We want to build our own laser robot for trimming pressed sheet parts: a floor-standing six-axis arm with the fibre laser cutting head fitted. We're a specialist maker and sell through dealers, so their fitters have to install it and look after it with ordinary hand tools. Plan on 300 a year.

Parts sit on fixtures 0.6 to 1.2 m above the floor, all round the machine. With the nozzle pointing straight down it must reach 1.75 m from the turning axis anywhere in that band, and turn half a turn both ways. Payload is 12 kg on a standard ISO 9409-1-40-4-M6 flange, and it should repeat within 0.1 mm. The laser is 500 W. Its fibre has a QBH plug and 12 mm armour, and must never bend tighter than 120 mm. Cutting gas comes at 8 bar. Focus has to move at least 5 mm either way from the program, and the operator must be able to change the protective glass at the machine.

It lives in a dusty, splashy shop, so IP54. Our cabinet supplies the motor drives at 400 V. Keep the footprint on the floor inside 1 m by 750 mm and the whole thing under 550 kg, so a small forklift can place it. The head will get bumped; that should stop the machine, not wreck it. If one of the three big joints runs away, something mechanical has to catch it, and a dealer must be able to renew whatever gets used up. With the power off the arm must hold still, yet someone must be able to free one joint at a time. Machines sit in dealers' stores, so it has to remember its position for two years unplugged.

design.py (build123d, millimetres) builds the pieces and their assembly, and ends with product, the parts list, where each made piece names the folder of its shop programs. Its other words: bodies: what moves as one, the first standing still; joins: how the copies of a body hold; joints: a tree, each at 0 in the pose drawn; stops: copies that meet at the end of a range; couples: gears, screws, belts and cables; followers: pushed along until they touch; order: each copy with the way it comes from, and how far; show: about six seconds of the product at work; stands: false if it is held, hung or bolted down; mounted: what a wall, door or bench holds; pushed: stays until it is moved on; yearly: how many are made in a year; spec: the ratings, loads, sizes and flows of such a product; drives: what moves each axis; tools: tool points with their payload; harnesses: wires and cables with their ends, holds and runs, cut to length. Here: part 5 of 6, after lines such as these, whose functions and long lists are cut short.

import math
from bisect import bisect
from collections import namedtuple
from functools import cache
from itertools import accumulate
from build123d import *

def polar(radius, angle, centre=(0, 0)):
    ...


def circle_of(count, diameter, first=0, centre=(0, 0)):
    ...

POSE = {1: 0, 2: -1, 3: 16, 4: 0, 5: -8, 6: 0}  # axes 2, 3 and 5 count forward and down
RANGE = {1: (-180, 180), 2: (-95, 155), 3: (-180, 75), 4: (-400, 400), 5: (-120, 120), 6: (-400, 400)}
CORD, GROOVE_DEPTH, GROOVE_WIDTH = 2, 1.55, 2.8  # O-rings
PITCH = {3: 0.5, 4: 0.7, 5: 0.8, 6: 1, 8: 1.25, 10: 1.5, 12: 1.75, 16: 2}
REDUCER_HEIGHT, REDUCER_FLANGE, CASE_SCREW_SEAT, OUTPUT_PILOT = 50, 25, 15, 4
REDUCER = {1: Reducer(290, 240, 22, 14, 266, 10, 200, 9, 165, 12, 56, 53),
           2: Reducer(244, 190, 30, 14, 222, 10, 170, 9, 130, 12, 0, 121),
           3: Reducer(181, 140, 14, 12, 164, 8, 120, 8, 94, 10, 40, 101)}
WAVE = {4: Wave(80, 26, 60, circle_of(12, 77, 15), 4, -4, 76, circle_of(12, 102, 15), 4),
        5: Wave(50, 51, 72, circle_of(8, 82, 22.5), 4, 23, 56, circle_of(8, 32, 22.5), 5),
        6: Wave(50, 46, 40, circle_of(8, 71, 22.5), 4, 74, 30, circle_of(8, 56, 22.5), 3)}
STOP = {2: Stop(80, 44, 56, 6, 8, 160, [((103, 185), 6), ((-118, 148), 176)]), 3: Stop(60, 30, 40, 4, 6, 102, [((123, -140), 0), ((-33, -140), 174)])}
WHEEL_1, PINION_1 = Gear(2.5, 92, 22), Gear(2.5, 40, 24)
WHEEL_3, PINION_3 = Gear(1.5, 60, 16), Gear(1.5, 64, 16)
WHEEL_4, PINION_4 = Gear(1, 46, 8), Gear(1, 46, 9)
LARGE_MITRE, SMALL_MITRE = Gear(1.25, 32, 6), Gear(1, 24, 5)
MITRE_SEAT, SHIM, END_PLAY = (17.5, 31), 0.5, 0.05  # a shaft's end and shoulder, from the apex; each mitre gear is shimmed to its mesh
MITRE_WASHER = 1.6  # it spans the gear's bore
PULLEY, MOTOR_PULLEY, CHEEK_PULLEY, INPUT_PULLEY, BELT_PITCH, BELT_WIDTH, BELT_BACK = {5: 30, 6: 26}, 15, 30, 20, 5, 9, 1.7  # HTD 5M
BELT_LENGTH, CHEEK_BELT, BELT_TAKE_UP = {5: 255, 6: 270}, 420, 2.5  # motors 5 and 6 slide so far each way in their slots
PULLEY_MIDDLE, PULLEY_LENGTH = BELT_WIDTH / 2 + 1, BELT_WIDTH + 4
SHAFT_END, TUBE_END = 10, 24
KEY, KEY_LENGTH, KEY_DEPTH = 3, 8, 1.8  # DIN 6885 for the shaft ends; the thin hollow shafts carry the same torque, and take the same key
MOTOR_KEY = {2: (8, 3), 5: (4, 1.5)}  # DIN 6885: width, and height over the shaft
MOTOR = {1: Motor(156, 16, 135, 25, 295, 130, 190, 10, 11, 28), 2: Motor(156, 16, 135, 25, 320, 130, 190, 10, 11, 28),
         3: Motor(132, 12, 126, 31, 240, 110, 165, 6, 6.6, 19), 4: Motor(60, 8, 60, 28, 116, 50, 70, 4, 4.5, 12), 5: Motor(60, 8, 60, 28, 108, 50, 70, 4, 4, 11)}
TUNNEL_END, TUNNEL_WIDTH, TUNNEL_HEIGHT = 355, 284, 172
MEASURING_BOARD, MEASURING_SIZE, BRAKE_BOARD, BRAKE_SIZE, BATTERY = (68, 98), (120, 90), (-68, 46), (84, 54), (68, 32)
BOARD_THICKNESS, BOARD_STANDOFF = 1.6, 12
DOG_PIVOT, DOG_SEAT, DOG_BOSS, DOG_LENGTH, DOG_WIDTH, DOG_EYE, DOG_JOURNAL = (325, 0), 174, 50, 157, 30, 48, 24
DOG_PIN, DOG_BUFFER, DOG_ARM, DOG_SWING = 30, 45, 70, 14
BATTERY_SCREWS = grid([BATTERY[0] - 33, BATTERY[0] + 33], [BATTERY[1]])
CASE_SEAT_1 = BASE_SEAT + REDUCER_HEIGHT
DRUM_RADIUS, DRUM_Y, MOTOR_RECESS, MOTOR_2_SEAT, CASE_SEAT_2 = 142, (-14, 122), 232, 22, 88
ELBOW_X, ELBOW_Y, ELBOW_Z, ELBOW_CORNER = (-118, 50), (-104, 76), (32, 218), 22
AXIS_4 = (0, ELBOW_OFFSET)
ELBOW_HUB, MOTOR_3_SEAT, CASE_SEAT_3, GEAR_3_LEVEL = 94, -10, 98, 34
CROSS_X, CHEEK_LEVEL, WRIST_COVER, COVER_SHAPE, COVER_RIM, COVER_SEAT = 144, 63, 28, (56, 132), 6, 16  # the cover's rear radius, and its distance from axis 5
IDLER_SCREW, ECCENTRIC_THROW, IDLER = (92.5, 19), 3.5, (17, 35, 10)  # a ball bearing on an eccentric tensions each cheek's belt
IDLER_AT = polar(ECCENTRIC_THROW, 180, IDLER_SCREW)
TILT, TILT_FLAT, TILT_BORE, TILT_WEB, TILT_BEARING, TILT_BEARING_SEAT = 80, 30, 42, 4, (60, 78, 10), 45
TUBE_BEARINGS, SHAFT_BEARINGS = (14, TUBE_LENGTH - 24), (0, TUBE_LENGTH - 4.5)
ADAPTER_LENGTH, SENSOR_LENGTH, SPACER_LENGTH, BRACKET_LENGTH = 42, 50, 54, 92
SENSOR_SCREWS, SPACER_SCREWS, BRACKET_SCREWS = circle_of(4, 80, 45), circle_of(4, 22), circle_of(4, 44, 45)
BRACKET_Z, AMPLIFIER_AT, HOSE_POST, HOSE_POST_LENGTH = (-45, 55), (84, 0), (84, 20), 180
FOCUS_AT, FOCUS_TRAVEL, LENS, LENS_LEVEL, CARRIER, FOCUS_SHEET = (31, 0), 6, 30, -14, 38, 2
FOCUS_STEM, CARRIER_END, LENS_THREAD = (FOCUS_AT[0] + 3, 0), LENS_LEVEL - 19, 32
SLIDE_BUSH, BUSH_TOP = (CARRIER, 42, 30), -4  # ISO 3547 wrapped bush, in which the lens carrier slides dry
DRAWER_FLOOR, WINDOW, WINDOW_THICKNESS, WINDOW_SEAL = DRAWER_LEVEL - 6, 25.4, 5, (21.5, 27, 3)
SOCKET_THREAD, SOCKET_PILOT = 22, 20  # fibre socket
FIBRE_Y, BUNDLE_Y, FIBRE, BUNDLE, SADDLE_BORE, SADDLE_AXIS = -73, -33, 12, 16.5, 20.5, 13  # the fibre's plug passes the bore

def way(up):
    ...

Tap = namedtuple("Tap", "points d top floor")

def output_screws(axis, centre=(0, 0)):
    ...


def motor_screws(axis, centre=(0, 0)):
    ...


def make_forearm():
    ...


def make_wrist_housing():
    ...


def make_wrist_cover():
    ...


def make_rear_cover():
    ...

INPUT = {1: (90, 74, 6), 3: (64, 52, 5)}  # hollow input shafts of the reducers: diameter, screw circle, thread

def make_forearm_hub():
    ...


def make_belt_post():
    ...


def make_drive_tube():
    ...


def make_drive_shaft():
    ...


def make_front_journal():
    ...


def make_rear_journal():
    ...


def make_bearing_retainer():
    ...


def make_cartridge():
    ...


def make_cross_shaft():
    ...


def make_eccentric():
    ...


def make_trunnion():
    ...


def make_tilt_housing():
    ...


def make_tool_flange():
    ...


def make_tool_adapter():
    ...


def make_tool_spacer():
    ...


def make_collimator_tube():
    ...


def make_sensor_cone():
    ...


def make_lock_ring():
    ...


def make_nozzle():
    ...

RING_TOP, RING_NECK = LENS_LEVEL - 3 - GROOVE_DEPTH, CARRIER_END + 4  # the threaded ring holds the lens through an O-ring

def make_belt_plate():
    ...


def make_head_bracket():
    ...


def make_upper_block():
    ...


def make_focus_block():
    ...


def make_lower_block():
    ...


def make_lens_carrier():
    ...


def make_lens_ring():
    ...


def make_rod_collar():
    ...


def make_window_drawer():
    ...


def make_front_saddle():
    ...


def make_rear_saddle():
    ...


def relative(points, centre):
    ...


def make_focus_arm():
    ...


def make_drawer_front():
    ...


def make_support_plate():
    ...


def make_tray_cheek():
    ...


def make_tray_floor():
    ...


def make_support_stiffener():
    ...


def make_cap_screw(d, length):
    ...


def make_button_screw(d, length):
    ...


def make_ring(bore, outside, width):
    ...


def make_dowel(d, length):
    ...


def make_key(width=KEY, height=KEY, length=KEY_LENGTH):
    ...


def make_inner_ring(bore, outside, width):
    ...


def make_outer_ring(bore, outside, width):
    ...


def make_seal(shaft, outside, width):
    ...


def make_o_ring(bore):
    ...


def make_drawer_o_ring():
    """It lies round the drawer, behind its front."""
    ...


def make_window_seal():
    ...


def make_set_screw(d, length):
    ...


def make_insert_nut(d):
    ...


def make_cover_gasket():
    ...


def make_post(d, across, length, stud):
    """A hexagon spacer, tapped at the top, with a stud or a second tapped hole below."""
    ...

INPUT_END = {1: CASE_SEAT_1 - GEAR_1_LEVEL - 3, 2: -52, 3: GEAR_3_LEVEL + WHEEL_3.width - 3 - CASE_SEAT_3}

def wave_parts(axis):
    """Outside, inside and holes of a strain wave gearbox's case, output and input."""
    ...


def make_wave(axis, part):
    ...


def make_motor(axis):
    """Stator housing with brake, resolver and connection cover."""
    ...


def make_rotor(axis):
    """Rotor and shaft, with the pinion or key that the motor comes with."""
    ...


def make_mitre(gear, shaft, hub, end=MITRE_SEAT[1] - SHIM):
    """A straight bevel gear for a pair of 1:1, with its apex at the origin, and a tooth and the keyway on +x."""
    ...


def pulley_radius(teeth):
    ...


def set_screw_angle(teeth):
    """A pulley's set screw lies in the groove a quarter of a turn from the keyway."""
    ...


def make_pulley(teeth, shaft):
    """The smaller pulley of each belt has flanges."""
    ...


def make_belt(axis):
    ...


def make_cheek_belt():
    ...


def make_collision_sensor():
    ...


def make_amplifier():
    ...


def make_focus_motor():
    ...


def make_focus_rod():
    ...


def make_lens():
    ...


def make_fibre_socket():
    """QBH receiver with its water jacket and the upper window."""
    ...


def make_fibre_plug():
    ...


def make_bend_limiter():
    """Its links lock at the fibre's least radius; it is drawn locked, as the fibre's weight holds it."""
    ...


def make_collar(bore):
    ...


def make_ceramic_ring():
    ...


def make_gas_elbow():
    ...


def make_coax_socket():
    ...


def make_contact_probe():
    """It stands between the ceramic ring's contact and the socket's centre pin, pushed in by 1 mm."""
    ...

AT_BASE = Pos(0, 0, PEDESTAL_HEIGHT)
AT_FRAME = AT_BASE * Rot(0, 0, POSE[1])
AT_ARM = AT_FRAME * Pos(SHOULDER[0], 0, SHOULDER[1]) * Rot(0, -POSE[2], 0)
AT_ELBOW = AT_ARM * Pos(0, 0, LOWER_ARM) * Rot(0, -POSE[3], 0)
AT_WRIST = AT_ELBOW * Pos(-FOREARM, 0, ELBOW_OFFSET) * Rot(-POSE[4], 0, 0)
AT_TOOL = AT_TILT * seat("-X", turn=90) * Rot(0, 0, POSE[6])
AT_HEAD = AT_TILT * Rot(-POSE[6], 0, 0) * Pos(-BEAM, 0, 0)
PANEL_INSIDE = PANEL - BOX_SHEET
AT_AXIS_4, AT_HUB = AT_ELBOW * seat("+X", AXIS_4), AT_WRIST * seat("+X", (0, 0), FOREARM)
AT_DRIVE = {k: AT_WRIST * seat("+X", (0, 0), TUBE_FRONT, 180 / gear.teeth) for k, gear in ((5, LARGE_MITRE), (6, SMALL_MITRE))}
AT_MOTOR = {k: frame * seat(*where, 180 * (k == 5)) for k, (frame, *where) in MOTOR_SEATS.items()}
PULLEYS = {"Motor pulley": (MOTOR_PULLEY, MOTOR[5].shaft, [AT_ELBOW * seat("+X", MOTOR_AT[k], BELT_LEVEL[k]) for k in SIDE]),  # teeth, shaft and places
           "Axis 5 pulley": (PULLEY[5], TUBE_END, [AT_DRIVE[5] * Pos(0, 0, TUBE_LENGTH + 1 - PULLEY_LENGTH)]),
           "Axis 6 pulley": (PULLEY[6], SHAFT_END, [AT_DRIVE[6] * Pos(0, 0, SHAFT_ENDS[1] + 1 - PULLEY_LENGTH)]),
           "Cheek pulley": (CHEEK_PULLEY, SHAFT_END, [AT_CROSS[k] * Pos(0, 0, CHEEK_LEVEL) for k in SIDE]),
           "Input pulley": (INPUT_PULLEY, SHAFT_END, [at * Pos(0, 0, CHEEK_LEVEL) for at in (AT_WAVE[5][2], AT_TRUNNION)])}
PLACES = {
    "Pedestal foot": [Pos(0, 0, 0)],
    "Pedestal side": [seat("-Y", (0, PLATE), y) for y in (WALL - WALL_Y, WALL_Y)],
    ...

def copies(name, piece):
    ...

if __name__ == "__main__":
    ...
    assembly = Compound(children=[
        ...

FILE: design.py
        *copies("Drive tube seal", make_seal(27, 37, 7)),  # Drive tube seal
        *copies("Axis 4 motor", make_motor(4)),  # Axis 4 motor
        *copies("Axis 4 rotor", make_rotor(4)),  # Axis 4 rotor
        *copies("Axis 4 motor screw", make_cap_screw(4, 16)),  # Axis 4 motor screw
        *copies("Belt plate post", make_belt_post()),  # Belt plate post
        *copies("Belt plate", make_belt_plate()),  # Belt plate
        *copies("Belt plate washer", make_ring(8.4, 16, 1.6)),  # Belt plate washer
        *copies("Belt plate screw", make_cap_screw(8, 150)),  # Belt plate screw
        *copies("Wrist motor", make_motor(5)),  # Wrist motor
        *copies("Wrist rotor", make_rotor(5)),  # Wrist rotor
        *copies("Wrist motor washer", make_ring(4.3, 9, 0.8)),  # Wrist motor washer
        *copies("Wrist motor screw", make_button_screw(4, 20)),  # Wrist motor screw
        *copies("Motor pulley", make_pulley(*PULLEYS["Motor pulley"][:2])),  # Motor pulley
        *copies("Axis 5 pulley", make_pulley(*PULLEYS["Axis 5 pulley"][:2])),  # Axis 5 pulley
        *copies("Axis 6 pulley", make_pulley(*PULLEYS["Axis 6 pulley"][:2])),  # Axis 6 pulley
        *copies("Cheek pulley", make_pulley(*PULLEYS["Cheek pulley"][:2])),  # Cheek pulley
        *copies("Input pulley", make_pulley(*PULLEYS["Input pulley"][:2])),  # Input pulley
        *copies("Pulley set screw", make_set_screw(3, 3)),  # Pulley set screw
        *copies("Axis 5 belt", make_belt(5)),  # Axis 5 belt
        *copies("Axis 6 belt", make_belt(6)),  # Axis 6 belt
        *copies("Rear cover", make_rear_cover()),  # Rear cover
        *copies("Cover gasket", make_cover_gasket()),  # Cover gasket
        *copies("Rear cover screw", make_button_screw(5, 12)),  # Rear cover screw
        *copies("Support plate", make_support_plate()),  # Support plate
        *copies("Tray floor", make_tray_floor()),  # Tray floor
        *copies("Tray cheek", make_tray_cheek()),  # Tray cheek
        *copies("Support stiffener", make_support_stiffener()),  # Support stiffener
        *copies("Support screw", make_button_screw(8, 20)),  # Support screw
        *copies("Stiffener nut", make_insert_nut(8)),  # Stiffener nut
        *copies("Front saddle", make_front_saddle()),  # Front saddle
        *copies("Rear saddle", make_rear_saddle()),  # Rear saddle
        *copies("Saddle washer", make_ring(6.4, 12, 1.6)),  # Saddle washer
        *copies("Saddle screw", make_cap_screw(6, 30)),  # Saddle screw
        *copies("Saddle nut", make_insert_nut(6)),  # Saddle nut
        *copies("Fibre collar", make_collar(FIBRE)),  # Fibre collar
        *copies("Hose collar", make_collar(BUNDLE)),  # Hose collar
        *copies("Forearm", make_forearm()),  # Forearm
        *copies("Forearm hub", make_forearm_hub()),  # Forearm hub
        *copies("Forearm screw", make_cap_screw(6, 20)),  # Forearm screw
        *copies("Drive tube", make_drive_tube()),  # Drive tube
        *copies("Drive tube key", make_key()),  # Drive tube key
        *copies("Drive shaft", make_drive_shaft()),  # Drive shaft
        *copies("Front journal", make_front_journal()),  # Front journal
        *copies("Rear journal", make_rear_journal()),  # Rear journal
        *copies("Drive shaft key", make_key()),  # Drive shaft key
        *copies("Shaft bearing inner ring", make_inner_ring(10, 19, 5)),  # Shaft bearing inner ring
        *copies("Shaft bearing outer ring", make_outer_ring(10, 19, 5)),  # Shaft bearing outer ring
        *copies("Front tube bearing inner ring", make_inner_ring(25, 47, 12)),  # Front tube bearing inner ring
        *copies("Front tube bearing outer ring", make_outer_ring(25, 47, 12)),  # Front tube bearing outer ring
        *copies("Rear tube bearing inner ring", make_inner_ring(25, 37, 7)),  # Rear tube bearing inner ring
        *copies("Rear tube bearing outer ring", make_outer_ring(25, 37, 7)),  # Rear tube bearing outer ring
        *copies("Bearing retainer", make_bearing_retainer()),  # Bearing retainer
        *copies("Retainer screw", make_cap_screw(3, 10)),  # Retainer screw
        *copies("Tube shim", make_ring(24.1, 30, SHIM)),  # Tube shim
        *copies("Shaft shim", make_ring(10.1, 12, SHIM)),  # Shaft shim
        *copies("Tube mitre gear", make_mitre(LARGE_MITRE, TUBE_END, 32, MITRE_SEAT[1] + TUBE_BEARINGS[0] - SHIM)),  # Tube mitre gear
        *copies("Wrist housing", make_wrist_housing()),  # Wrist housing
        *copies("Wrist screw", make_cap_screw(6, 25)),  # Wrist screw
        *copies("Cartridge", make_cartridge()),  # Cartridge
        *copies("Cartridge screw", make_cap_screw(4, 12)),  # Cartridge screw
        *copies("Cross bearing inner ring", make_inner_ring(12, 24, 6)),  # Cross bearing inner ring
        *copies("Cross bearing outer ring", make_outer_ring(12, 24, 6)),  # Cross bearing outer ring
        *copies("Cross shaft", make_cross_shaft()),  # Cross shaft
        *copies("Cross shaft key", make_key()),  # Cross shaft key
        *copies("Cross shaft shim", make_ring(10.1, 14, SHIM)),  # Cross shaft shim
        *copies("Large mitre gear", make_mitre(LARGE_MITRE, SHAFT_END, 20)),  # Large mitre gear
        *copies("Small mitre gear", make_mitre(SMALL_MITRE, SHAFT_END, 16)),  # Small mitre gear
        *copies("Mitre washer", make_ring(4.3, 12, MITRE_WASHER)),  # Mitre washer
        *copies("Small mitre screw", make_button_screw(4, 20)),  # Small mitre screw
        *copies("Large mitre screw", make_button_screw(4, 12)),  # Large mitre screw
        *copies("Cheek belt", make_cheek_belt()),  # Cheek belt
        *copies("Eccentric", make_eccentric()),  # Eccentric
        *copies("Eccentric screw", make_button_screw(5, 30)),  # Eccentric screw
        *copies("Idler bearing inner ring", make_inner_ring(*IDLER)),  # Idler bearing inner ring
        *copies("Idler bearing outer ring", make_outer_ring(*IDLER)),  # Idler bearing outer ring
        *copies("Axis 5 reducer case", make_wave(5, 0)),  # Axis 5 reducer case
        *copies("Axis 5 reducer output", make_wave(5, 1)),  # Axis 5 reducer output
        *copies("Axis 5 reducer input", make_wave(5, 2)),  # Axis 5 reducer input
        *copies("Axis 5 case screw", make_cap_screw(4, 16)),  # Axis 5 case screw
        *copies("Axis 5 output screw", make_cap_screw(5, 12)),  # Axis 5 output screw
        *copies("Tilt bearing inner ring", make_inner_ring(*TILT_BEARING)),  # Tilt bearing inner ring
        *copies("Tilt bearing outer ring", make_outer_ring(*TILT_BEARING)),  # Tilt bearing outer ring
        *copies("Wrist cover", make_wrist_cover()),  # Wrist cover
        *copies("Far cover screw", make_cap_screw(4, 25)),  # Far cover screw
        *copies("Near cover screw", make_cap_screw(4, 25)),  # Near cover screw
        *copies("Tilt housing", make_tilt_housing()),  # Tilt housing
        *copies("Trunnion", make_trunnion()),  # Trunnion
        *copies("Trunnion screw", make_cap_screw(4, 35)),  # Trunnion screw
        *copies("Axis 6 reducer case", make_wave(6, 0)),  # Axis 6 reducer case
        *copies("Axis 6 reducer output", make_wave(6, 1)),  # Axis 6 reducer output
        *copies("Axis 6 reducer input", make_wave(6, 2)),  # Axis 6 reducer input
        *copies("Axis 6 case screw", make_cap_screw(4, 16)),  # Axis 6 case screw
        *copies("Axis 6 output screw", make_cap_screw(3, 10)),  # Axis 6 output screw
        *copies("Tool flange", make_tool_flange()),  # Tool flange
        *copies("Tool dowel", make_dowel(6, 14)),  # Tool dowel
        *copies("Tool adapter", make_tool_adapter()),  # Tool adapter
        *copies("Adapter screw", make_cap_screw(6, 40)),  # Adapter screw
        *copies("Collision sensor", make_collision_sensor()),  # Collision sensor
        *copies("Sensor screw", make_cap_screw(6, 35)),  # Sensor screw
        *copies("Tool spacer", make_tool_spacer()),  # Tool spacer
        *copies("Spacer screw", make_cap_screw(5, 16)),  # Spacer screw
        *copies("Head bracket", make_head_bracket()),  # Head bracket
        *copies("Bracket screw", make_cap_screw(5, 20)),  # Bracket screw
        *copies("Bracket side screw", make_button_screw(6, 12)),  # Bracket side screw
        *copies("Height amplifier", make_amplifier()),  # Height amplifier
        *copies("Amplifier screw", make_button_screw(4, 10)),  # Amplifier screw
        *copies("Hose post", make_post(6, 10, HOSE_POST_LENGTH, 10)),  # Hose post
        *copies("Focus block", make_focus_block()),  # Focus block
        *copies("Slide bush", make_ring(*SLIDE_BUSH)),  # Slide bush
        *copies("Head screw", make_cap_screw(5, 80)),  # Head screw
        *copies("Block dowel", make_dowel(4, 10)),  # Block dowel
        *copies("Upper block", make_upper_block()),  # Upper block
        *copies("Upper block screw", make_cap_screw(5, 50)),  # Upper block screw
        *copies("Lower block", make_lower_block()),  # Lower block
        *copies("Lower block screw", make_cap_screw(5, 50)),  # Lower block screw
        *copies("Focus motor", make_focus_motor()),  # Focus motor
        *copies("Focus motor O-ring", make_o_ring(10)),  # Focus motor O-ring
        *copies("Focus motor screw", make_cap_screw(3, 8)),  # Focus motor screw
        *copies("Focus rod", make_focus_rod()),  # Focus rod
        *copies("Lens carrier", make_lens_carrier()),  # Lens carrier
        *copies("Lens ring", make_lens_ring()),  # Lens ring
        *copies("Focus arm", make_focus_arm()),  # Focus arm
        *copies("Carrier screw", make_cap_screw(3, 8)),  # Carrier screw
        *copies("Rod collar", make_rod_collar()),  # Rod collar
        *copies("Rod washer", make_ring(3.2, 9, 0.8)),  # Rod washer
        *copies("Rod screw", make_cap_screw(3, 10)),  # Rod screw
        *copies("Focusing lens", make_lens()),  # Focusing lens
        *copies("Collimating lens", make_lens()),  # Collimating lens
        *copies("Lens O-ring", make_o_ring(LENS - 2 * CORD)),  # Lens O-ring
        *copies("Collimator tube", make_collimator_tube()),  # Collimator tube
        *copies("Collimator screw", make_cap_screw(4, 16)),  # Collimator screw
        *copies("Fibre socket", make_fibre_socket()),  # Fibre socket
        *copies("Fibre plug", make_fibre_plug()),  # Fibre plug
        *copies("Bend limiter", make_bend_limiter()),  # Bend limiter
        *copies("Window drawer", make_window_drawer()),  # Window drawer
        *copies("Protective window", make_dowel(WINDOW, WINDOW_THICKNESS)),  # Protective window
        *copies("Window seal", make_window_seal()),  # Window seal
        *copies("Drawer O-ring", make_drawer_o_ring()),  # Drawer O-ring
        *copies("Cone O-ring", make_o_ring(22)),  # Cone O-ring
        *copies("Ceramic O-ring", make_o_ring(15)),  # Ceramic O-ring
        *copies("Drawer front", make_drawer_front()),  # Drawer front
        *copies("Drawer front screw", make_button_screw(3, 8)),  # Drawer front screw
        *copies("Drawer screw", make_cap_screw(4, 10)),  # Drawer screw
        *copies("Gas elbow", make_gas_elbow()),  # Gas elbow
        *copies("Sensor socket", make_coax_socket()),  # Sensor socket
        *copies("Contact probe", make_contact_probe()),  # Contact probe
        *copies("Sensor cone", make_sensor_cone()),  # Sensor cone
        *copies("Cone washer", make_ring(4.3, 8, 0.5)),  # Cone washer
        *copies("Cone screw", make_cap_screw(4, 25)),  # Cone screw
        *copies("Centring screw", make_set_screw(4, 16)),  # Centring screw
        *copies("Ceramic ring", make_ceramic_ring()),  # Ceramic ring
        *copies("Lock ring", make_lock_ring()),  # Lock ring
        *copies("Nozzle", make_nozzle()),  # Nozzle
    ])


# ---------------------------------------------------------------- product
S235, S355, C45, GEAR_STEEL, IRON, GREY_IRON = "mild steel S235", "structural steel S355", "steel C45", "case-hardening steel 16MnCr5", "ductile iron", "cast iron"
ALLOY_STEEL, A356, AL6061, AL7075 = "alloy steel 42CrMo4", "aluminium A356", "aluminium 6061-T6", "aluminium 7075-T6"
ORANGE, BLACK, WHITE, ANODISED = "#dc4a1e paint", "#17191a paint", "#e4e2dc paint", "#232326 anodised aluminium"
FIBRE_COUPLING = "QBH fibre coupling 500 W: water-cooled receiver with window, and its bayonet connector with bend limiter"
FOCUS_DRIVE = "captive linear stepper motor actuator NEMA 8 with encoder, 5 V 0.5 A, 12 mm stroke, 40 N"
# Rated rpm, rated and peak N m, brake N m, grams of stator and rotor
MOTOR_DATA = {1: (4000, 6, 15, 9, 12000, 3500), 2: (4000, 9.5, 22, 12, 13000, 4000), 3: (3000, 4.3, 10, 6, 6800, 2000), 4: (5200, 1.27, 3.2, 1.3, 1250, 350), 5: (4500, 0.64, 1.6, 1.3, 1000, 250)}
REDUCER_DATA = {1: (1400, 12000, 11500, 2000), 2: (1080, 4600, 11000, 700), 3: (400, 3700, 3800, 1000)}  # rated N m, grams of case, output and input
WAVE_DATA = {4: (25, 82, 178, 750, 950, 390), 5: (20, 33, 73, 620, 400, 160), 6: (17, 21, 44, 430, 280, 100)}  # size, rated and peak N m, grams likewise
RATIO = {1: REDUCER[1].ratio * WHEEL_1.teeth / PINION_1.teeth, 2: REDUCER[2].ratio, 3: REDUCER[3].ratio * WHEEL_3.teeth / PINION_3.teeth,
         4: WAVE[4].ratio * WHEEL_4.teeth / PINION_4.teeth, **{k: WAVE[k].ratio * INPUT_PULLEY / CHEEK_PULLEY * teeth / MOTOR_PULLEY for k, teeth in PULLEY.items()}}
SPEED, EFFICIENCY, WRIST_EFFICIENCY = {1: 180, 2: 180, 3: 185, 4: 385, 5: 400, 6: 460}, 0.85, 0.7


def thread(d, start, end, at=(0, 0), male=False, pitch=None):
    return {"male": male, "d": d, "pitch": pitch or PITCH[d], "from": [*at, start], "to": [*at, end]}


def made(folder, material, finish, **more):
    return {"folder": folder, "material": material, "finish": finish, **more}


def bought(name, finish=None, grams=None, **more):
    return {key: value for key, value in {"bought": name, "finish": finish, "grams": grams, **more}.items() if value}


def post(d, length, stud):
    ends = [thread(d, length, max(length - 2.5 * d, length / 2)), thread(d, 0, -stud, male=True) if stud else thread(d, 0, min(2.5 * d, length / 2))]
    return bought(f"hexagon spacer M{d}x{length}" + ", with stud" * bool(stud), "zinc steel", material=C45, threads=ends)


def motor_part(axis, part):
    rpm, rated, _, brake, *grams = MOTOR_DATA[axis]
    return bought(f"AC servo motor 400 V {round(rated * rpm * math.pi / 30, -1):g} W, {rated} N m at {rpm} rpm, with resolver, PTC thermistor and 24 V brake {brake} N m", "steel" if part else ORANGE if axis < 4 else BLACK, grams[part])


def reducer_part(axis, part):
    r, (torque, *grams) = REDUCER[axis], REDUCER_DATA[axis]
    threads = [[], [thread(r.output_size, REDUCER_HEIGHT, REDUCER_HEIGHT - 22, at) for at in output_screws(axis)],
               [thread(INPUT[axis][2], INPUT_END[axis], INPUT_END[axis] + 12, at) for at in (circle_of(6, INPUT[axis][1]) if r.hollow else ())]]
    return bought(f"{'hollow ' * bool(r.hollow)}cycloidal reducer {r.ratio}:1, {torque} N m, with angular contact main bearings and output seal", "blackened steel", grams[part], threads=threads[part])


def wave_part(axis, part):
    size, rated, _, *grams = WAVE_DATA[axis]
    threads = [thread(cut.d, cut.top, cut.floor, at) for cuts in wave_parts(axis)[part][2].values() for cut in cuts if isinstance(cut, Tap) for at in cut.points]
    return bought(f"{'hollow ' * (axis == 4)}strain wave gearbox size {size}, {WAVE[axis].ratio}:1, {rated} N m, sealed, with cross roller bearing and input shaft",
                  ORANGE if (axis, part) == (6, 0) else "blackened steel", grams[part], threads=threads)


def mitre_part(gear, bore):
    return bought(f"bevel gear 1:1, module {gear.module}, {gear.teeth} teeth, bore {bore} with a {KEY} mm keyway, hardened and lapped", "steel", material=GEAR_STEEL)


def pulley_part(name):
    teeth, bore, _ = PULLEYS[name]
    hole = thread(3, 0, 0) | {end: [*polar(radius, set_screw_angle(teeth)), PULLEY_MIDDLE] for end, radius in (("from", pulley_radius(teeth) - 2.1), ("to", bore / 2))}
    return bought(f"timing pulley HTD {teeth}-5M-09, bore {bore} with a {MOTOR_KEY[5][0] if teeth == MOTOR_PULLEY else KEY} mm keyway", "steel", material=C45, threads=[hole])


def belt_part(length):
    return bought(f"toothed belt HTD {length}-{BELT_PITCH}M-{BELT_WIDTH}", "black rubber", material="rubber CR")


def buffer_part(axis, grams):
    stop = STOP[axis]
    return bought(f"polyurethane block buffer {stop.length}x{stop.width}x{stop.height}, 90 Shore A, bonded to a {stop.foot} mm steel foot", "black rubber", grams)


KEY_PART = bought(f"parallel key DIN 6885 A {KEY}x{KEY}x{KEY_LENGTH}", "steel", material=C45)
PIECES = {
    "Pedestal foot": made("pedestal_foot", S235, BLACK),
    "Pedestal side": made("pedestal_side", S235, BLACK),
    "Pedestal end": made("pedestal_end", S235, BLACK),
    "Pedestal top": made("pedestal_top", S235, BLACK),
    "Anchor stud": bought("chemical anchor stud M16, the part above the floor", "zinc steel", material="steel C45", threads=[thread(16, 62, 0, male=True)]),
    "Anchor washer": bought("ISO7089 M16"),
    "Anchor nut": bought("ISO4032 M16"),
    "Locating sleeve": made("locating_sleeve", C45, "blackened steel"),
    "Base": made("base", GREY_IRON, ORANGE),
    "Base washer": bought("ISO7089 M16"),
    "Base bolt": bought("ISO4762 M16x50"),
    "Axis 1 tube seal": bought("radial lip seal 50x65x8 NBR", "black rubber", material="rubber NBR"),
    "Axis 1 output O-ring": bought("ORING 140x2"),
    "Axis 1 output screw": bought("ISO4762 M12x40"),
    "Base oil plug": bought("magnetic oil plug M16 with sealing ring", "blackened steel", 25, threads=[thread(16, 0, -10, male=True)]),
    "Bottom plate": made("bottom_plate", S235, "zinc steel"),
    "Bottom plate screw": bought("ISO7380 M6x12"),
    "Base tie post": post(6, 40, 0),
    "Stop dog": made("stop_dog", S355, "zinc steel"),
    "Dog pivot": made("dog_pivot", ALLOY_STEEL, "blackened steel"),
    "Dog pivot screw": bought("ISO4762 M8x60"),
    "Buffer pin": bought("ISO2338 30x70"),
    "Axis 1 buffer": bought("polyurethane tube 45x29.5, 90 Shore A, 20 long", "black rubber", material="TPU"),  # TPU stands for cast polyurethane
    "Box gasket": bought("self-adhesive EPDM foam strip 5x3", "black rubber", material="foam"),
    "Base earth screw": bought("ISO7380 M6x12"),
    "Box post": post(6, PANEL_INSIDE - TUNNEL_END, 10),
    "Connector box": made("connector_box", "steel DC01", "#23283a paint"),
    "Box screw": bought("ISO7380 M6x12"),
    "Power socket": bought("round power connector 30-pole 600 V 13 A, flange socket with hood", "zinc steel", 260, threads=[thread(3, 0, 6, at) for at in circle_of(4, 60, 45)]),
    "Signal socket": bought("round signal connector 6-pole, flange socket with hood", "zinc steel", 80, threads=[thread(3, 0, 6, at) for at in circle_of(4, 34, 45)]),
    "Brake release button": bought("momentary push button 16 mm 24 V 2 A with guard collar", "black plastic", 15, threads=[thread(16, 0, -12, male=True, pitch=1)]),
    "Button nut": bought("panel nut M16x1", "zinc steel", 3, threads=[thread(16, 0, 3, pitch=1)]),
    "Earth stud": bought("ISO7380 M5x16"),
    "Earth nut": bought("ISO4032 M5"),
    "Battery": bought("primary backup battery 3.6 V 2.4 Ah in a flanged case, with fuse and leads", "black plastic", 35, threads=[thread(3, 0, 7, at) for at in relative(BATTERY_SCREWS, BATTERY)]),
    "Board spacer": post(3, BOARD_STANDOFF, 0),
    "Socket screw": bought("ISO7380 M3x8"),
    "Panel screw": bought("ISO7380 M3x6"),
    "Measuring board": made("measuring_board", "FR4", "green"),
    "Brake board": made("brake_board", "FR4", "green"),
    "Board screw": bought("ISO7380 M3x6"),
    "Frame": made("frame", IRON, ORANGE),
    "Axis 1 reducer case": reducer_part(1, 0),
    "Axis 1 reducer output": reducer_part(1, 1),
    "Axis 1 reducer input": reducer_part(1, 2),
    "Axis 1 case screw": bought("ISO4762 M10x30"),
    "Axis 1 case O-ring": bought("ORING 240x2"),
    "Centre gear 1": made("centre_gear_1", GEAR_STEEL, "steel"),
    "Centre gear 1 screw": bought("ISO4762 M6x20"),
    "Cable tube 1": made("cable_tube_1", C45, "blackened steel"),
    "Turret grommet": bought("slit push-in conical cable grommet 25 for a 44 hole, 56 high", "#dc4a1e rubber", material="rubber EPDM"),
    "Turret edge bush": bought("ribbed push-in cable bush 42 for a 44 tube", "black plastic", material="PA6"),
    "Axis 1 motor O-ring": bought("ORING 130x2"),
    "Axis 1 motor": motor_part(1, 0),
    "Axis 1 rotor": motor_part(1, 1),
    "Axis 1 motor screw": bought("ISO4762 M10x30"),
    "Turn stop pin": made("turn_stop_pin", ALLOY_STEEL, "zinc steel"),
    "Frame oil plug": bought("oil plug M16 with sealing ring", "blackened steel", 25, threads=[thread(16, 0, -10, male=True)]),
    "Neck screw": bought("ISO7380 M8x10"),
    "Shoulder oil plug": bought("oil plug M10 with sealing ring", "zinc steel", 10, threads=[thread(10, 0, -10, male=True)]),
    "Frame tie post": post(6, 100, 10),
    "Short tie post": post(6, 20, 10),
    "Axis 2 reducer case": reducer_part(2, 0),
    "Axis 2 reducer output": reducer_part(2, 1),
    "Axis 2 reducer input": reducer_part(2, 2),
    "Axis 2 case screw": bought("ISO4762 M10x30"),
    "Axis 2 case O-ring": bought("ORING 190x2"),
    "Axis 2 buffer": buffer_part(2, 350),
    "Buffer 2 screw": bought("ISO4762 M8x20"),
    "Axis 2 motor O-ring": bought("ORING 130x2"),
    "Axis 2 motor": motor_part(2, 0),
    "Axis 2 rotor": motor_part(2, 1),
    "Axis 2 motor screw": bought("ISO4762 M10x30"),
    "Lower arm": made("lower_arm", A356, ORANGE),
    "Arm earth screw": bought("ISO7380 M6x10"),
    "Axis 2 output washer": bought("ISO7089 M12"),
    "Axis 2 output screw": bought("ISO4762 M12x35"),
    "Axis 3 output washer": bought("ISO7089 M10"),
    "Axis 3 output screw": bought("ISO4762 M10x35"),
    "Axis 3 tube seal": bought("radial lip seal 36x47x7 NBR", "black rubber", material="rubber NBR"),
    "Axis 3 output O-ring": bought("ORING 52x2"),
    "Shoulder cover": made("shoulder_cover", S235, ORANGE),
    "Grommet": bought("slit cable grommet 19 for a 32 hole", "black rubber", material="rubber EPDM"),
    "Elbow cover": made("elbow_cover", S235, ORANGE),
    "Hub cover screw": bought("ISO7380 M5x10"),
    "Cable hatch": made("cable_hatch", S235, ORANGE),
    "Hatch screw": bought("ISO4762 M5x10"),
    "Arm tie post": post(6, 85, 0),
    "Arm post screw": bought("ISO7380 M6x12"),
    "Arm cover": made("arm_cover", S235, BLACK),
    "Arm cover screw": bought("ISO7380 M4x10"),
    "Arm damper": bought("polyurethane block buffer 60x26x16 on a steel foot", "black plastic", 55),
    "Damper screw": bought("ISO4762 M5x12"),
    "Elbow housing": made("elbow_housing", A356, ORANGE),
    "Axis 3 reducer case": reducer_part(3, 0),
    "Axis 3 reducer output": reducer_part(3, 1),
    "Axis 3 reducer input": reducer_part(3, 2),
    "Axis 3 case screw": bought("ISO4762 M8x30"),
    "Axis 3 case O-ring": bought("ORING 140x2"),
    "Axis 3 buffer": buffer_part(3, 120),
    "Buffer 3 screw": bought("ISO4762 M6x16"),
    "Centre gear 3": made("centre_gear_3", GEAR_STEEL, "steel"),
    "Centre gear 3 screw": bought("ISO4762 M5x16"),
    "Cable tube 3": made("cable_tube_3", C45, "blackened steel"),
    "Edge bush": bought("ribbed push-in cable bush 28 for a 30 tube", "black plastic", material="PA6"),
    "Axis 3 motor O-ring": bought("ORING 110x2"),
    "Axis 3 motor": motor_part(3, 0),
    "Axis 3 rotor": motor_part(3, 1),
    "Axis 3 motor screw": bought("ISO4762 M6x25"),
    "Elbow oil plug": bought("oil plug M10 with sealing ring", "zinc steel", 10, threads=[thread(10, 0, -10, male=True)]),
    "Elbow tie post": post(6, 65, 10),
    "Inlet grommet": bought("slit push-in cable grommet 16.5 for a 30 hole", "black rubber", material="rubber EPDM"),
    "Front forearm bearing inner ring": bought("sealed ball bearing 61916-2RS 80x110x16", "steel", material="bearing steel 100Cr6"),
    "Front forearm bearing outer ring": bought("sealed ball bearing 61916-2RS 80x110x16", "steel", material="bearing steel 100Cr6"),
    "Axis 4 seal": bought("radial lip seal 90x110x8 NBR", "black rubber", material="rubber NBR"),
    "Axis 4 reducer case": wave_part(4, 0),
    "Axis 4 reducer output": wave_part(4, 1),
    "Axis 4 reducer input": wave_part(4, 2),
    "Axis 4 output screw": bought("ISO4762 M4x25"),
    "Case plate": made("case_plate", AL7075, "aluminium"),
    "Case plate screw": bought("ISO4762 M5x20"),
    "Axis 4 case screw": bought("ISO4762 M4x16"),
    "Reducer key": KEY_PART,
    "Centre gear 4": made("centre_gear_4", GEAR_STEEL, "steel"),
    "Gear plate": made("gear_plate", AL6061, "aluminium"),
    "Gear plate dowel": bought("ISO2338 6x20"),
    "Gear plate screw": bought("ISO4762 M6x25"),
    "Drive tube seal": bought("radial lip seal 27x37x7 NBR", "black rubber", material="rubber NBR"),
    "Axis 4 motor": motor_part(4, 0),
    "Axis 4 rotor": motor_part(4, 1),
    "Axis 4 motor screw": bought("ISO4762 M4x16"),
    "Belt plate post": made("belt_post", AL6061, "aluminium"),
    "Belt plate": made("belt_plate", AL6061, "aluminium"),
    "Belt plate washer": bought("ISO7089 M8"),
    "Belt plate screw": bought("ISO4762 M8x150"),
    "Wrist motor": motor_part(5, 0) | {"threads": [thread(MOTOR[5].screw, 0, MOTOR[5].flange_thickness, at) for at in motor_screws(5)]},
    "Wrist rotor": motor_part(5, 1),
    "Wrist motor washer": bought("ISO7089 M4"),
    "Wrist motor screw": bought("ISO7380 M4x20"),
    "Motor pulley": pulley_part("Motor pulley"),
    "Axis 5 pulley": pulley_part("Axis 5 pulley"),
    "Axis 6 pulley": pulley_part("Axis 6 pulley"),
    "Cheek pulley": pulley_part("Cheek pulley"),
    "Input pulley": pulley_part("Input pulley"),
    "Pulley set screw": bought("ISO4026 M3x3"),
    "Axis 5 belt": belt_part(BELT_LENGTH[5]),
    "Axis 6 belt": belt_part(BELT_LENGTH[6]),
    "Rear cover": made("rear_cover", "PC-ABS V0", "#dc4a1e plastic"),
    "Cover gasket": bought("self-adhesive EPDM foam strip 3x3", "black rubber", material="foam"),
    "Rear cover screw": bought("ISO7380 M5x12"),
    "Support plate": made("support_plate", S355, WHITE),
    "Tray floor": made("tray_floor", S235, WHITE),
    "Tray cheek": made("tray_cheek", S235, WHITE),
    "Support stiffener": made("support_stiffener", S235, WHITE),
    "Support screw": bought("ISO7380 M8x20"),
    "Stiffener nut": bought("ISO7040 M8"),
    "Front saddle": made("front_saddle", "acetal (POM)", "black plastic"),
    "Rear saddle": made("rear_saddle", "acetal (POM)", "black plastic"),
    "Saddle washer": bought("ISO7089 M6"),
    "Saddle screw": bought("ISO4762 M6x30"),
    "Saddle nut": bought("ISO7040 M6"),
    "Fibre collar": bought("split rubber-lined cable stop collar 38 for a 12 cable", "black plastic", material="PA6"),
    "Hose collar": bought("split rubber-lined cable stop collar 38 for a 17 cable", "black plastic", material="PA6"),
    "Forearm": made("forearm", IRON, ORANGE),
    "Forearm hub": made("forearm_hub", C45, "blackened steel"),
    "Forearm screw": bought("ISO4762 M6x20"),
    "Drive tube": made("drive_tube", C45, "steel"),
    "Drive tube key": KEY_PART,
    "Drive shaft": made("drive_shaft", S355, "steel"),
    "Front journal": made("front_journal", S355, "steel"),
    "Rear journal": made("rear_journal", S355, "steel"),
    "Drive shaft key": KEY_PART,
    "Shaft bearing inner ring": bought("BEARING 6800"),
    "Shaft bearing outer ring": bought("BEARING 6800"),
    "Front tube bearing inner ring": bought("BEARING 6005"),
    "Front tube bearing outer ring": bought("BEARING 6005"),
    "Rear tube bearing inner ring": bought("BEARING 6805"),
    "Rear tube bearing outer ring": bought("BEARING 6805"),
    "Bearing retainer": made("bearing_retainer", C45, "blackened steel"),
    "Retainer screw": bought("ISO4762 M3x10"),
    "Tube shim": bought("shim ring 24x30, 0.5 or as the mesh needs", "steel", material="spring steel"),
    "Shaft shim": bought("shim ring 10x12, 0.5 or as the mesh needs", "steel", material="spring steel"),
    "Tube mitre gear": mitre_part(LARGE_MITRE, TUBE_END),
    "Wrist housing": made("wrist_housing", A356, ORANGE),
    "Wrist screw": bought("ISO4762 M6x25"),
    "Cartridge": made("cartridge", AL6061, "aluminium"),
    "Cartridge screw": bought("ISO4762 M4x12"),
    "Cross bearing inner ring": bought("BEARING 6901"),
    "Cross bearing outer ring": bought("BEARING 6901"),
    "Cross shaft": made("cross_shaft", C45, "steel"),
    "Cross shaft key": KEY_PART,
    "Cross shaft shim": bought("shim ring 10x14, 0.5 or as the mesh needs", "steel", material="spring steel"),
    "Large mitre gear": mitre_part(LARGE_MITRE, SHAFT_END),
    "Small mitre gear": mitre_part(SMALL_MITRE, SHAFT_END),
    "Mitre washer": bought("thick washer DIN 7349, 4.3x12x1.6", "zinc steel", material=C45),
    "Small mitre screw": bought("ISO7380 M4x20"),
    "Large mitre screw": bought("ISO7380 M4x12"),
    "Cheek belt": belt_part(CHEEK_BELT),
    "Eccentric": made("eccentric", C45, "blackened steel"),
    "Eccentric screw": bought("ISO7380 M5x30"),
    "Idler bearing inner ring": bought("BEARING 6003"),
    "Idler bearing outer ring": bought("BEARING 6003"),
    "Axis 5 reducer case": wave_part(5, 0),
    "Axis 5 reducer output": wave_part(5, 1),
    "Axis 5 reducer input": wave_part(5, 2),
    "Axis 5 case screw": bought("ISO4762 M4x16"),
    "Axis 5 output screw": bought("ISO4762 M5x12"),
    "Tilt bearing inner ring": bought("sealed ball bearing 61812-2RS 60x78x10", "steel", material="bearing steel 100Cr6"),
    "Tilt bearing outer ring": bought("sealed ball bearing 61812-2RS 60x78x10", "steel", material="bearing steel 100Cr6"),
    "Wrist cover": made("wrist_cover", A356, ORANGE),
    "Far cover screw": bought("ISO4762 M4x25"),
    "Near cover screw": bought("ISO4762 M4x25"),
    "Tilt housing": made("tilt_housing", AL7075, ORANGE),
    "Trunnion": made("trunnion", C45, "steel"),
    "Trunnion screw": bought("ISO4762 M4x35"),
    "Axis 6 reducer case": wave_part(6, 0),
    "Axis 6 reducer output": wave_part(6, 1),
    "Axis 6 reducer input": wave_part(6, 2),
    "Axis 6 case screw": bought("ISO4762 M4x16"),
    "Axis 6 output screw": bought("ISO4762 M3x10"),
    "Tool flange": made("tool_flange", ALLOY_STEEL, "blackened steel"),
    "Tool dowel": bought("ISO2338 6x14"),
    "Tool adapter": made("tool_adapter", AL6061, ANODISED),
    "Adapter screw": bought("ISO4762 M6x40"),
    "Collision sensor": bought("spring-loaded robot collision sensor 96 mm, 24 V break contact", "aluminium", 750, threads=[thread(5, SENSOR_LENGTH, SENSOR_LENGTH - 12, at) for at in SPACER_SCREWS]),
    "Sensor screw": bought("ISO4762 M6x35"),
    "Tool spacer": made("tool_spacer", AL6061, "aluminium"),
    "Spacer screw": bought("ISO4762 M5x16"),
    "Head bracket": made("head_bracket", AL6061, "#c07a28 anodised aluminium"),
    "Bracket screw": bought("ISO4762 M5x20"),
    "Bracket side screw": bought("ISO7380 M6x12", "zinc steel"),
    "Height amplifier": bought("capacitive height sensor preamplifier 24 V", "aluminium", 70),
    "Amplifier screw": bought("ISO7380 M4x10"),
    "Hose post": post(6, HOSE_POST_LENGTH, 10) | {"finish": "blackened steel"},
    "Focus block": made("focus_block", AL6061, "#c04a1c anodised aluminium"),
    "Slide bush": bought("PTFE-lined wrapped plain bearing bush ISO 3547, 38x42x30", "steel", 55),
    "Head screw": bought("ISO4762 M5x80"),
    "Block dowel": bought("ISO2338 4x10"),
    "Upper block": made("upper_block", AL6061, ANODISED),
    "Upper block screw": bought("ISO4762 M5x50"),
    "Lower block": made("lower_block", AL6061, ANODISED),
    "Lower block screw": bought("ISO4762 M5x50"),
    "Focus motor": bought(FOCUS_DRIVE, "steel", 60),
    "Focus motor O-ring": bought("ORING 10x2"),
    "Focus motor screw": bought("ISO4762 M3x8"),
    "Focus rod": bought(FOCUS_DRIVE, "steel", 6, threads=[thread(3, 0, 8)]),

    "Lens carrier": made("lens_carrier", "brass C360", "brass", threads=[thread(LENS_THREAD, CARRIER_END, RING_NECK, pitch=0.75)]),
    "Lens ring": made("lens_ring", "brass C360", "brass", threads=[thread(LENS_THREAD, RING_NECK, CARRIER_END, male=True, pitch=0.75)]),
    "Focus arm": made("focus_arm", "stainless steel 304", "stainless steel"),
    "Carrier screw": bought("ISO4762 M3x8"),
    "Rod collar": made("rod_collar", "brass C360", "brass"),
    "Rod washer": bought("large washer ISO 7093, 3.2x9x0.8", "stainless steel", material="stainless steel 304"),
    "Rod screw": bought("ISO4762 M3x10"),
    "Focusing lens": bought("fused silica lens 30, f 190, coated for 1064 nm", "clear", material="glass"),
    "Collimating lens": bought("fused silica lens 30, f 100, coated for 1064 nm", "clear", material="glass"),
    "Lens O-ring": bought("ORING 26x2"),
    "Collimator tube": made("collimator_tube", AL6061, ANODISED, threads=[thread(SOCKET_THREAD, 150, 140, pitch=1)]),
    "Collimator screw": bought("ISO4762 M4x16"),
    "Fibre socket": bought(FIBRE_COUPLING, ANODISED, 110, threads=[thread(SOCKET_THREAD, 0, -10, male=True, pitch=1)]),
    "Fibre plug": bought(FIBRE_COUPLING, "stainless steel", 120),
    "Bend limiter": bought(FIBRE_COUPLING, "black plastic", 35),
    "Window drawer": made("window_drawer", AL6061, ANODISED),
    "Protective window": bought("fused silica protective window 25.4x5", "clear", material="glass"),
    "Window seal": bought("spring-energised PTFE face seal 21.5x27.1, 3.2 high and 3 fitted", "white plastic", material="PTFE"),
    "Drawer O-ring": bought("O-ring 29x2 NBR, stretched round the drawer", "black rubber", material="rubber NBR"),
    "Cone O-ring": bought("ORING 22x2"),
    "Ceramic O-ring": bought("ORING 15x2"),
    "Drawer front": made("drawer_front", S235, BLACK),
    "Drawer front screw": bought("ISO7380 M3x8"),
    "Drawer screw": bought("ISO4762 M4x10"),
    "Gas elbow": bought("push-in swivel elbow M6 with sealing ring, for hose 6", "steel", 14, threads=[thread(6, 0, -6, male=True)]),
    "Sensor socket": bought("SMA bulkhead socket M6 with extended insulated centre pin", "brass", 4, threads=[thread(6, 0, -6, male=True)]),
    "Contact probe": bought("double-ended sprung contact probe in a PTFE sleeve", "brass", 1),
    "Sensor cone": made("sensor_cone", AL6061, ANODISED, threads=[thread(36, -134, -124, male=True, pitch=1)]),
    "Cone washer": bought("small washer DIN 433, 4.3x8x0.5", "zinc steel", material=C45),
    "Cone screw": bought("ISO4762 M4x25"),
    "Centring screw": bought("ISO4026 M4x16"),
    "Ceramic ring": bought("ceramic insulating ring 28, with an M14x1 insert that is wired to a contact ring on its top face", "white plastic", 18, threads=[thread(14, -146, -130, pitch=1)]),
    "Lock ring": made("lock_ring", "stainless steel 303", "stainless steel", threads=[thread(36, -125, -133, pitch=1)]),
    "Nozzle": made("nozzle", "copper", "copper", threads=[thread(14, -137, -143, male=True, pitch=1)]),
}


def each(*names):
    """All copies of these pieces; a copy's or a group's own name stands for itself."""
    return [copy for name in names for copy in ([f"{name}-{k + 1}" for k in range(len(PLACES[name]))] if name in PLACES else [name])]


def rings(bearing, number=1):
    return f"{bearing} inner ring-{number}", f"{bearing} outer ring-{number}"


def numbered(name, *numbers):
    return tuple(f"{name}-{k}" for k in numbers)


def small_mitre(n):
    """A small mitre gear, and what holds it on its shaft."""
    return f"Small mitre gear-{n}", f"Mitre washer-{n}", f"Small mitre screw-{n}"


def cross_mitre(n):
    return ("Large mitre gear-1", "Mitre washer-5", "Large mitre screw-1") if n == 1 else small_mitre(n)


def cross_shaft(n):
    return f"Cross shaft-{n}", *numbered("Cross bearing inner ring", 2 * n - 1, 2 * n), *numbered("Cross shaft key", 2 * n - 1, 2 * n), f"Cross shaft shim-{n}", *cross_mitre(n)


def pulley(copy):
    """A pulley and its set screw."""
    return copy, f"Pulley set screw-{each(*PULLEYS).index(copy) + 1}"


def point(frame, *at):
    return [round(v, 3) for v in (frame * Pos(*at)).position]


def toward(frame, direction):
    local = way(direction) if isinstance(direction, str) else Vector(direction).normalized()
    return [round(v, 7) for v in (frame * Pos(local)).position - frame.position]


BODIES = {
    "base": each("Pedestal foot", "Pedestal side", "Pedestal end", "Pedestal top", "Anchor stud", "Anchor washer", "Anchor nut", "Locating sleeve", "Base", "Base washer", "Base bolt",
        "Axis 1 tube seal", "Axis 1 output O-ring", "Axis 1 output screw", "Base oil plug", "Bottom plate", "Bottom plate screw", "Base tie post", "Dog pivot", "Dog pivot screw", "Buffer pin", "Axis 1 buffer",
        "Box gasket", "Base earth screw", "Box post", "Connector box", "Box screw", "Power socket", "Signal socket", "Brake release button", "Button nut", "Earth stud", "Earth nut",
        "Battery", "Board spacer", "Socket screw", "Panel screw", "Measuring board", "Brake board", "Board screw", "Axis 1 reducer output"),
    "stop dog": each("Stop dog"),
    "frame": each("Frame", "Axis 1 reducer case", "Axis 1 case screw", "Axis 1 case O-ring", "Cable tube 1", "Turret grommet", "Turret edge bush", "Axis 1 motor O-ring", "Axis 1 motor", "Axis 1 motor screw",
        "Turn stop pin", "Frame oil plug", "Neck screw", "Shoulder oil plug", "Frame tie post", "Short tie post", "Axis 2 reducer case", "Axis 2 case screw", "Axis 2 case O-ring",
        "Axis 2 buffer", "Buffer 2 screw", "Axis 2 motor O-ring", "Axis 2 motor", "Axis 2 motor screw"),
    "input 1": each("Axis 1 reducer input", "Centre gear 1", "Centre gear 1 screw"),
    "rotor 1": each("Axis 1 rotor"),
    "lower arm": each("Axis 2 reducer output", "Lower arm", "Arm earth screw", "Axis 2 output washer", "Axis 2 output screw", "Axis 3 output washer", "Axis 3 output screw", "Axis 3 tube seal",
        "Axis 3 output O-ring", "Shoulder cover", "Grommet", "Elbow cover", "Hub cover screw", "Cable hatch", "Hatch screw", "Arm tie post", "Arm post screw", "Arm cover", "Arm cover screw",
        "Arm damper", "Damper screw", "Axis 3 reducer output"),
    "rotor 2": each("Axis 2 reducer input", "Axis 2 rotor"),
    "elbow": each("Elbow housing", "Axis 3 reducer case", "Axis 3 case screw", "Axis 3 case O-ring", "Axis 3 buffer", "Buffer 3 screw", "Cable tube 3", "Edge bush",
        "Axis 3 motor O-ring", "Axis 3 motor", "Axis 3 motor screw", "Elbow oil plug", "Elbow tie post", "Inlet grommet", "Front forearm bearing outer ring",
        "Axis 4 seal", "Axis 4 reducer case", "Axis 4 case screw", "Case plate", "Case plate screw", "Gear plate", "Gear plate dowel", "Gear plate screw", "Drive tube seal", "Axis 4 motor",
        "Axis 4 motor screw", "Belt plate post", "Belt plate", "Belt plate washer", "Belt plate screw", "Wrist motor", "Wrist motor washer", "Wrist motor screw", "Axis 5 belt", "Axis 6 belt", "Rear cover",
        "Cover gasket", "Rear cover screw", "Support plate", "Tray floor", "Tray cheek", "Support stiffener", "Support screw", "Stiffener nut", "Front saddle", "Rear saddle",
        "Saddle washer", "Saddle screw", "Saddle nut", "Fibre collar", "Hose collar", "Rear tube bearing outer ring"),
    "input 3": each("Axis 3 reducer input", "Centre gear 3", "Centre gear 3 screw"),
    "rotor 3": each("Axis 3 rotor"),
    "forearm": each("Front forearm bearing inner ring", "Forearm", "Forearm hub", "Forearm screw", "Axis 4 reducer output", "Axis 4 output screw", "Front tube bearing outer ring", "Bearing retainer",
        "Retainer screw", "Wrist housing", "Wrist screw", "Cartridge", "Cartridge screw", *numbered("Cross bearing outer ring", 1, 2, 3, 4), "Cheek belt", "Eccentric", "Eccentric screw", "Idler bearing inner ring",
        "Axis 5 reducer case", "Axis 5 case screw", "Tilt bearing outer ring", "Wrist cover", "Far cover screw", "Near cover screw"),
    "input 4": each("Axis 4 reducer input", "Reducer key-1", "Centre gear 4"),
    "rotor 4": each("Axis 4 rotor"),
    "rotor 5": each("Wrist rotor-1", *pulley("Motor pulley-1")),
    "rotor 6": each("Wrist rotor-2", *pulley("Motor pulley-2")),
    "drive tube": each("Drive tube", *pulley("Axis 5 pulley-1"), "Drive tube key", "Shaft bearing outer ring", "Front tube bearing inner ring", "Rear tube bearing inner ring", "Tube shim", "Tube mitre gear"),
    "drive shaft": each("Drive shaft", "Front journal", "Rear journal", *pulley("Axis 6 pulley-1"), "Drive shaft key", "Shaft bearing inner ring", "Shaft shim-1", *small_mitre(1)),
    "cross shaft 5": each(*cross_shaft(1), *pulley("Cheek pulley-1")),
    "cross shaft 6": each(*cross_shaft(2), *pulley("Cheek pulley-2")),
    "idler 5": each("Idler bearing outer ring-1"),
    "idler 6": each("Idler bearing outer ring-2"),
    "input 5": each("Axis 5 reducer input", "Reducer key-2", *pulley("Input pulley-1")),
    "tilt": each("Tilt housing", "Axis 5 reducer output", "Axis 5 output screw", "Tilt bearing inner ring", "Trunnion", "Trunnion screw", *numbered("Cross bearing outer ring", 5, 6),
        "Axis 6 reducer case", "Axis 6 case screw"),
    "turn shaft": each(*cross_shaft(3), *pulley("Input pulley-2")),
    "input 6": each("Axis 6 reducer input", "Reducer key-3", "Shaft shim-2", *small_mitre(4)),
    "tool": each("Axis 6 reducer output", "Axis 6 output screw", "Tool flange", "Tool dowel", "Tool adapter", "Adapter screw", "Collision sensor", "Sensor screw", "Tool spacer", "Spacer screw",
        "Head bracket", "Bracket screw", "Bracket side screw", "Height amplifier", "Amplifier screw", "Hose post", "Focus block", "Slide bush", "Head screw", "Block dowel", "Upper block", "Upper block screw", "Lower block",
        "Lower block screw", "Focus motor", "Focus motor O-ring", "Focus motor screw", "Collimating lens", "Lens O-ring-1", "Collimator tube", "Collimator screw", "Fibre socket", "Fibre plug", "Bend limiter",
        "Window drawer", "Protective window", "Window seal", "Drawer O-ring", "Cone O-ring", "Ceramic O-ring", "Drawer front", "Drawer front screw", "Drawer screw", "Gas elbow", "Sensor socket",
        "Contact probe", "Sensor cone", "Cone washer", "Cone screw", "Centring screw", "Ceramic ring", "Lock ring", "Nozzle"),
    "lens": each("Focus rod", "Lens carrier", "Lens ring", "Lens O-ring-2", "Focus arm", "Carrier screw", "Rod collar", "Rod washer", "Rod screw", "Focusing lens"),
}


def hinge(name, on_body, moves, frame, up, at=(0, 0, 0), **more):
    return {"name": name, "type": "hinge", "on": on_body, "moves": moves, "at": point(frame, *at), "axis": toward(frame, up), **more}


def main_axis(k, *where):
    return hinge(f"axis {k}", *where, range=[end - POSE[k] for end in RANGE[k]])


def shaft(body, on_body, *where):
    return hinge(body, on_body, body, *where)


JOINTS = [
    main_axis(1, "base", "frame", AT_BASE, "+Z", (0, 0, CASE_SEAT_1)), main_axis(2, "frame", "lower arm", AT_ARM, "-Y", (0, CASE_SEAT_2, 0)),
    main_axis(3, "lower arm", "elbow", AT_ELBOW, "-Y", (0, CASE_SEAT_3, 0)), main_axis(4, "elbow", "forearm", AT_ELBOW, "-X", (ELBOW_X[0], *AXIS_4)),
    main_axis(5, "forearm", "tilt", AT_WRIST, "-Y"), main_axis(6, "tilt", "tool", AT_TOOL, "+Z", (0, 0, WAVE[6].face - 14)),
    {**hinge("focus", "tool", "lens", AT_HEAD, "+Z", (0, 0, LENS_LEVEL), range=[-FOCUS_TRAVEL, FOCUS_TRAVEL]), "type": "slide"},
    hinge("stop dog", "base", "stop dog", AT_BASE, "+Z", (*DOG_PIVOT, DOG_SEAT + 6), range=[-DOG_SWING, DOG_SWING]),
    shaft("input 1", "frame", AT_FRAME, "+Z", (0, 0, CASE_SEAT_1)), shaft("input 3", "elbow", AT_ELBOW, "-Y", (0, CASE_SEAT_3, 0)),
    *(shaft(f"rotor {k}", "frame" if k < 3 else "elbow", AT_MOTOR[k], "+Z" if k < 5 else "-Z", (0, 0, 30)) for k in RANGE),
    shaft("input 4", "elbow", AT_AXIS_4, "+Z", (0, 0, 14)), shaft("input 5", "forearm", AT_WRIST, "-Y", (0, 55, 0)), shaft("input 6", "tilt", AT_TOOL, "+Z", (0, 0, 40)),
    shaft("drive tube", "forearm", AT_DRIVE[5], "+Z", (0, 0, 20)), shaft("drive shaft", "forearm", AT_DRIVE[6], "+Z", (0, 0, 2.5)), shaft("turn shaft", "tilt", AT_WRIST, "-Y", (0, -46, 0)),
    *(shaft(f"idler {k}", "forearm", AT_WRIST, "-Y", (IDLER_AT[0], s * (CHEEK_LEVEL + PULLEY_MIDDLE), IDLER_AT[1])) for k, s in ((5, 1), (6, -1))),
    *(shaft(f"cross shaft {k}", "forearm", AT_WRIST, "-Y", (CROSS_X, s * 46, 0)) for k, s in ((5, 1), (6, -1)))]


def couple(follows, drive, ratio, follower, driver, **more):
    return {"follows": follows, "drive": drive, "ratio": ratio, "between": each(follower, driver), **more}


def spur(driver, follower):
    return -driver.teeth / follower.teeth


def belted(follows, drive, follower, driver, belt, **more):
    return {"follows": follows, "drive": drive, "between": [follower, driver], "belt": belt, **more}


def cheek(k, drive):
    """The belt in a cheek of the wrist, with its idler, and the one from the motor."""
    n, long_shaft = k - 4, "drive tube" if k == 5 else "drive shaft"
    return [belted(f"cross shaft {k}", drive, f"Cheek pulley-{n}", f"Input pulley-{n}", f"Cheek belt-{n}"),
            belted(f"idler {k}", drive, f"Idler bearing outer ring-{n}", f"Input pulley-{n}", f"Cheek belt-{n}", crossed=True),
            couple(long_shaft, f"cross shaft {k}", 1 if k == 5 else -1, "Tube mitre gear" if k == 5 else "Small mitre gear-1", cross_mitre(n)[0]),
            belted(f"rotor {k}", long_shaft, f"Motor pulley-{n}", f"Axis {k} pulley-1", f"Axis {k} belt-1")]


# The drives of axes 5 and 6 pass axis 4, and that of axis 6 passes axis 5, so the controller adds those turns to their motors.
COUPLES = [
    couple("input 1", "axis 1", REDUCER[1].ratio, "Axis 1 reducer input", "Axis 1 reducer output", unit=True),
    couple("rotor 1", "input 1", spur(WHEEL_1, PINION_1), "Axis 1 rotor", "Centre gear 1"),
    couple("rotor 2", "axis 2", REDUCER[2].ratio, "Axis 2 reducer input", "Axis 2 reducer output", unit=True),
    couple("input 3", "axis 3", REDUCER[3].ratio, "Axis 3 reducer input", "Axis 3 reducer output", unit=True),
    couple("rotor 3", "input 3", spur(WHEEL_3, PINION_3), "Axis 3 rotor", "Centre gear 3"),
    *(couple(f"input {k}", f"axis {k}", wave.ratio * (1 if k == 4 else -1), f"Axis {k} reducer input", f"Axis {k} reducer output", unit=True) for k, wave in WAVE.items()),
    couple("rotor 4", "input 4", spur(WHEEL_4, PINION_4), "Axis 4 rotor", "Centre gear 4"),
    couple("turn shaft", "input 6", -1, "Small mitre gear-3", "Small mitre gear-4"),
    *cheek(5, "input 5"), *cheek(6, "turn shaft")]


def drive(k):
    """The servo drive limits the current of a wrist motor to what its gearbox bears."""
    limits = WAVE_DATA[k][1:3] if k in WAVE else (math.inf, math.inf)
    rated, peak = (min(round(torque * RATIO[k] * (WRIST_EFFICIENCY if k in WAVE else EFFICIENCY)), limit) for torque, limit in zip(MOTOR_DATA[min(k, 5)][1:3], limits))
    motor = each(f"Axis {k} motor", f"Axis {k} rotor") if k < 5 else [f"Wrist motor-{k - 4}", f"Wrist rotor-{k - 4}"]
    return {"joint": f"axis {k}", "by": motor, "rated": rated, "peak": peak, "speed": SPEED[k], "brake": True,
            **({"with": f"axis {k - 1}"} if k > 4 else {})}


def joined(how, first, *others):
    return [[each(first)[0], other, how] for other in each(*others)]


def seated(bearing, on_shaft, in_housing, *numbers):
    return [[ring_name, each(other)[0], "press"] for k in numbers or [1] for ring_name, other in zip(rings(bearing, k), (on_shaft, in_housing))]


# Screws into metal get medium thread lock, but for those of the plastic cover, the earth and the nozzle's centring. Axes 1 to 3 run in oil, the gears of axis 4 and the wrist in grease, the belts dry.
# Liquid sealant closes the gear plate, motor 4, the wrist's flange, cartridges and covers, the head's blocks, and the plates on base and lower arm; none of these is drawn
JOINS = [
    *joined("weld", "Pedestal foot", "Pedestal side", "Pedestal end"), *joined("weld", "Pedestal top", "Pedestal side", "Pedestal end"),  # MIG fillet welds
    *joined("weld", "Pedestal side-1", "Pedestal end"), *joined("weld", "Pedestal side-2", "Pedestal end"), *joined("weld", "Tray floor", "Support plate", "Tray cheek"),
    *joined("press", "Base", "Axis 1 tube seal", "Buffer pin"), *joined("glue", "Base", "Box gasket"), *joined("press", "Frame", "Cable tube 1", "Turn stop pin"),
    *([pin, buffer, "press"] for pin, buffer in zip(each("Buffer pin"), each("Axis 1 buffer"))),
    *joined("press", "Lower arm", "Axis 3 tube seal"), *joined("snap", "Shoulder cover", "Grommet"), *joined("press", "Cable tube 1", "Turret grommet", "Turret edge bush"), *joined("press", "Cable tube 3", "Edge bush"),
    *joined("press", "Elbow housing", "Cable tube 3", "Axis 4 seal", "Gear plate dowel", "Inlet grommet"), *joined("glue", "Rear cover", "Cover gasket"), *joined("press", "Gear plate", "Drive tube seal"),
    *joined("press", "Forearm", "Front forearm bearing inner ring"), *joined("glue", "Axis 4 reducer input", "Centre gear 4"),
    *([f"Axis {k} reducer input-1", key, "press"] for k, key in zip(WAVE, each("Reducer key"))),
    *joined("press", "Drive tube", "Drive tube key", "Front tube bearing inner ring", "Rear tube bearing inner ring", "Shaft bearing outer ring-1"), *joined("glue", "Drive tube", "Tube mitre gear"),
    *joined("weld", "Drive shaft", "Front journal", "Rear journal"), *joined("press", "Front journal", "Drive shaft key-1", "Shaft bearing inner ring-1"),
    *joined("press", "Rear journal", "Drive shaft key-2", "Shaft bearing inner ring-2"), *joined("press", "Wrist housing", "Tilt bearing outer ring"),
    *(join for n, housing in enumerate(each("Cartridge", "Trunnion"), 1)
      for join in (*seated("Cross bearing", f"Cross shaft-{n}", housing, 2 * n - 1, 2 * n), *joined("press", f"Cross shaft-{n}", *numbered("Cross shaft key", 2 * n - 1, 2 * n)))),
    *([eccentric, inner, "glue"] for eccentric, inner in zip(each("Eccentric"), each("Idler bearing inner ring"))), *joined("glue", "Trunnion", "Tilt bearing inner ring"),
    *joined("press", "Tool flange", "Tool dowel"), *joined("press", "Focus block", "Slide bush", "Block dowel"), *joined("press", "Window drawer", "Window seal")]


def put(frame, up, travel, *names):
    """One step for each name, or for each tuple of names that go in together."""
    return [{"put": each(*name) if isinstance(name, tuple) else each(name), "from": toward(frame, up), "travel": travel} for name in names]


def led(name, *moves):
    """One step along several moves (frame, direction, length), from the place outward."""
    return [{"put": each(name), "path": [[v * length for v in toward(frame, up)] for frame, up, length in moves]}]
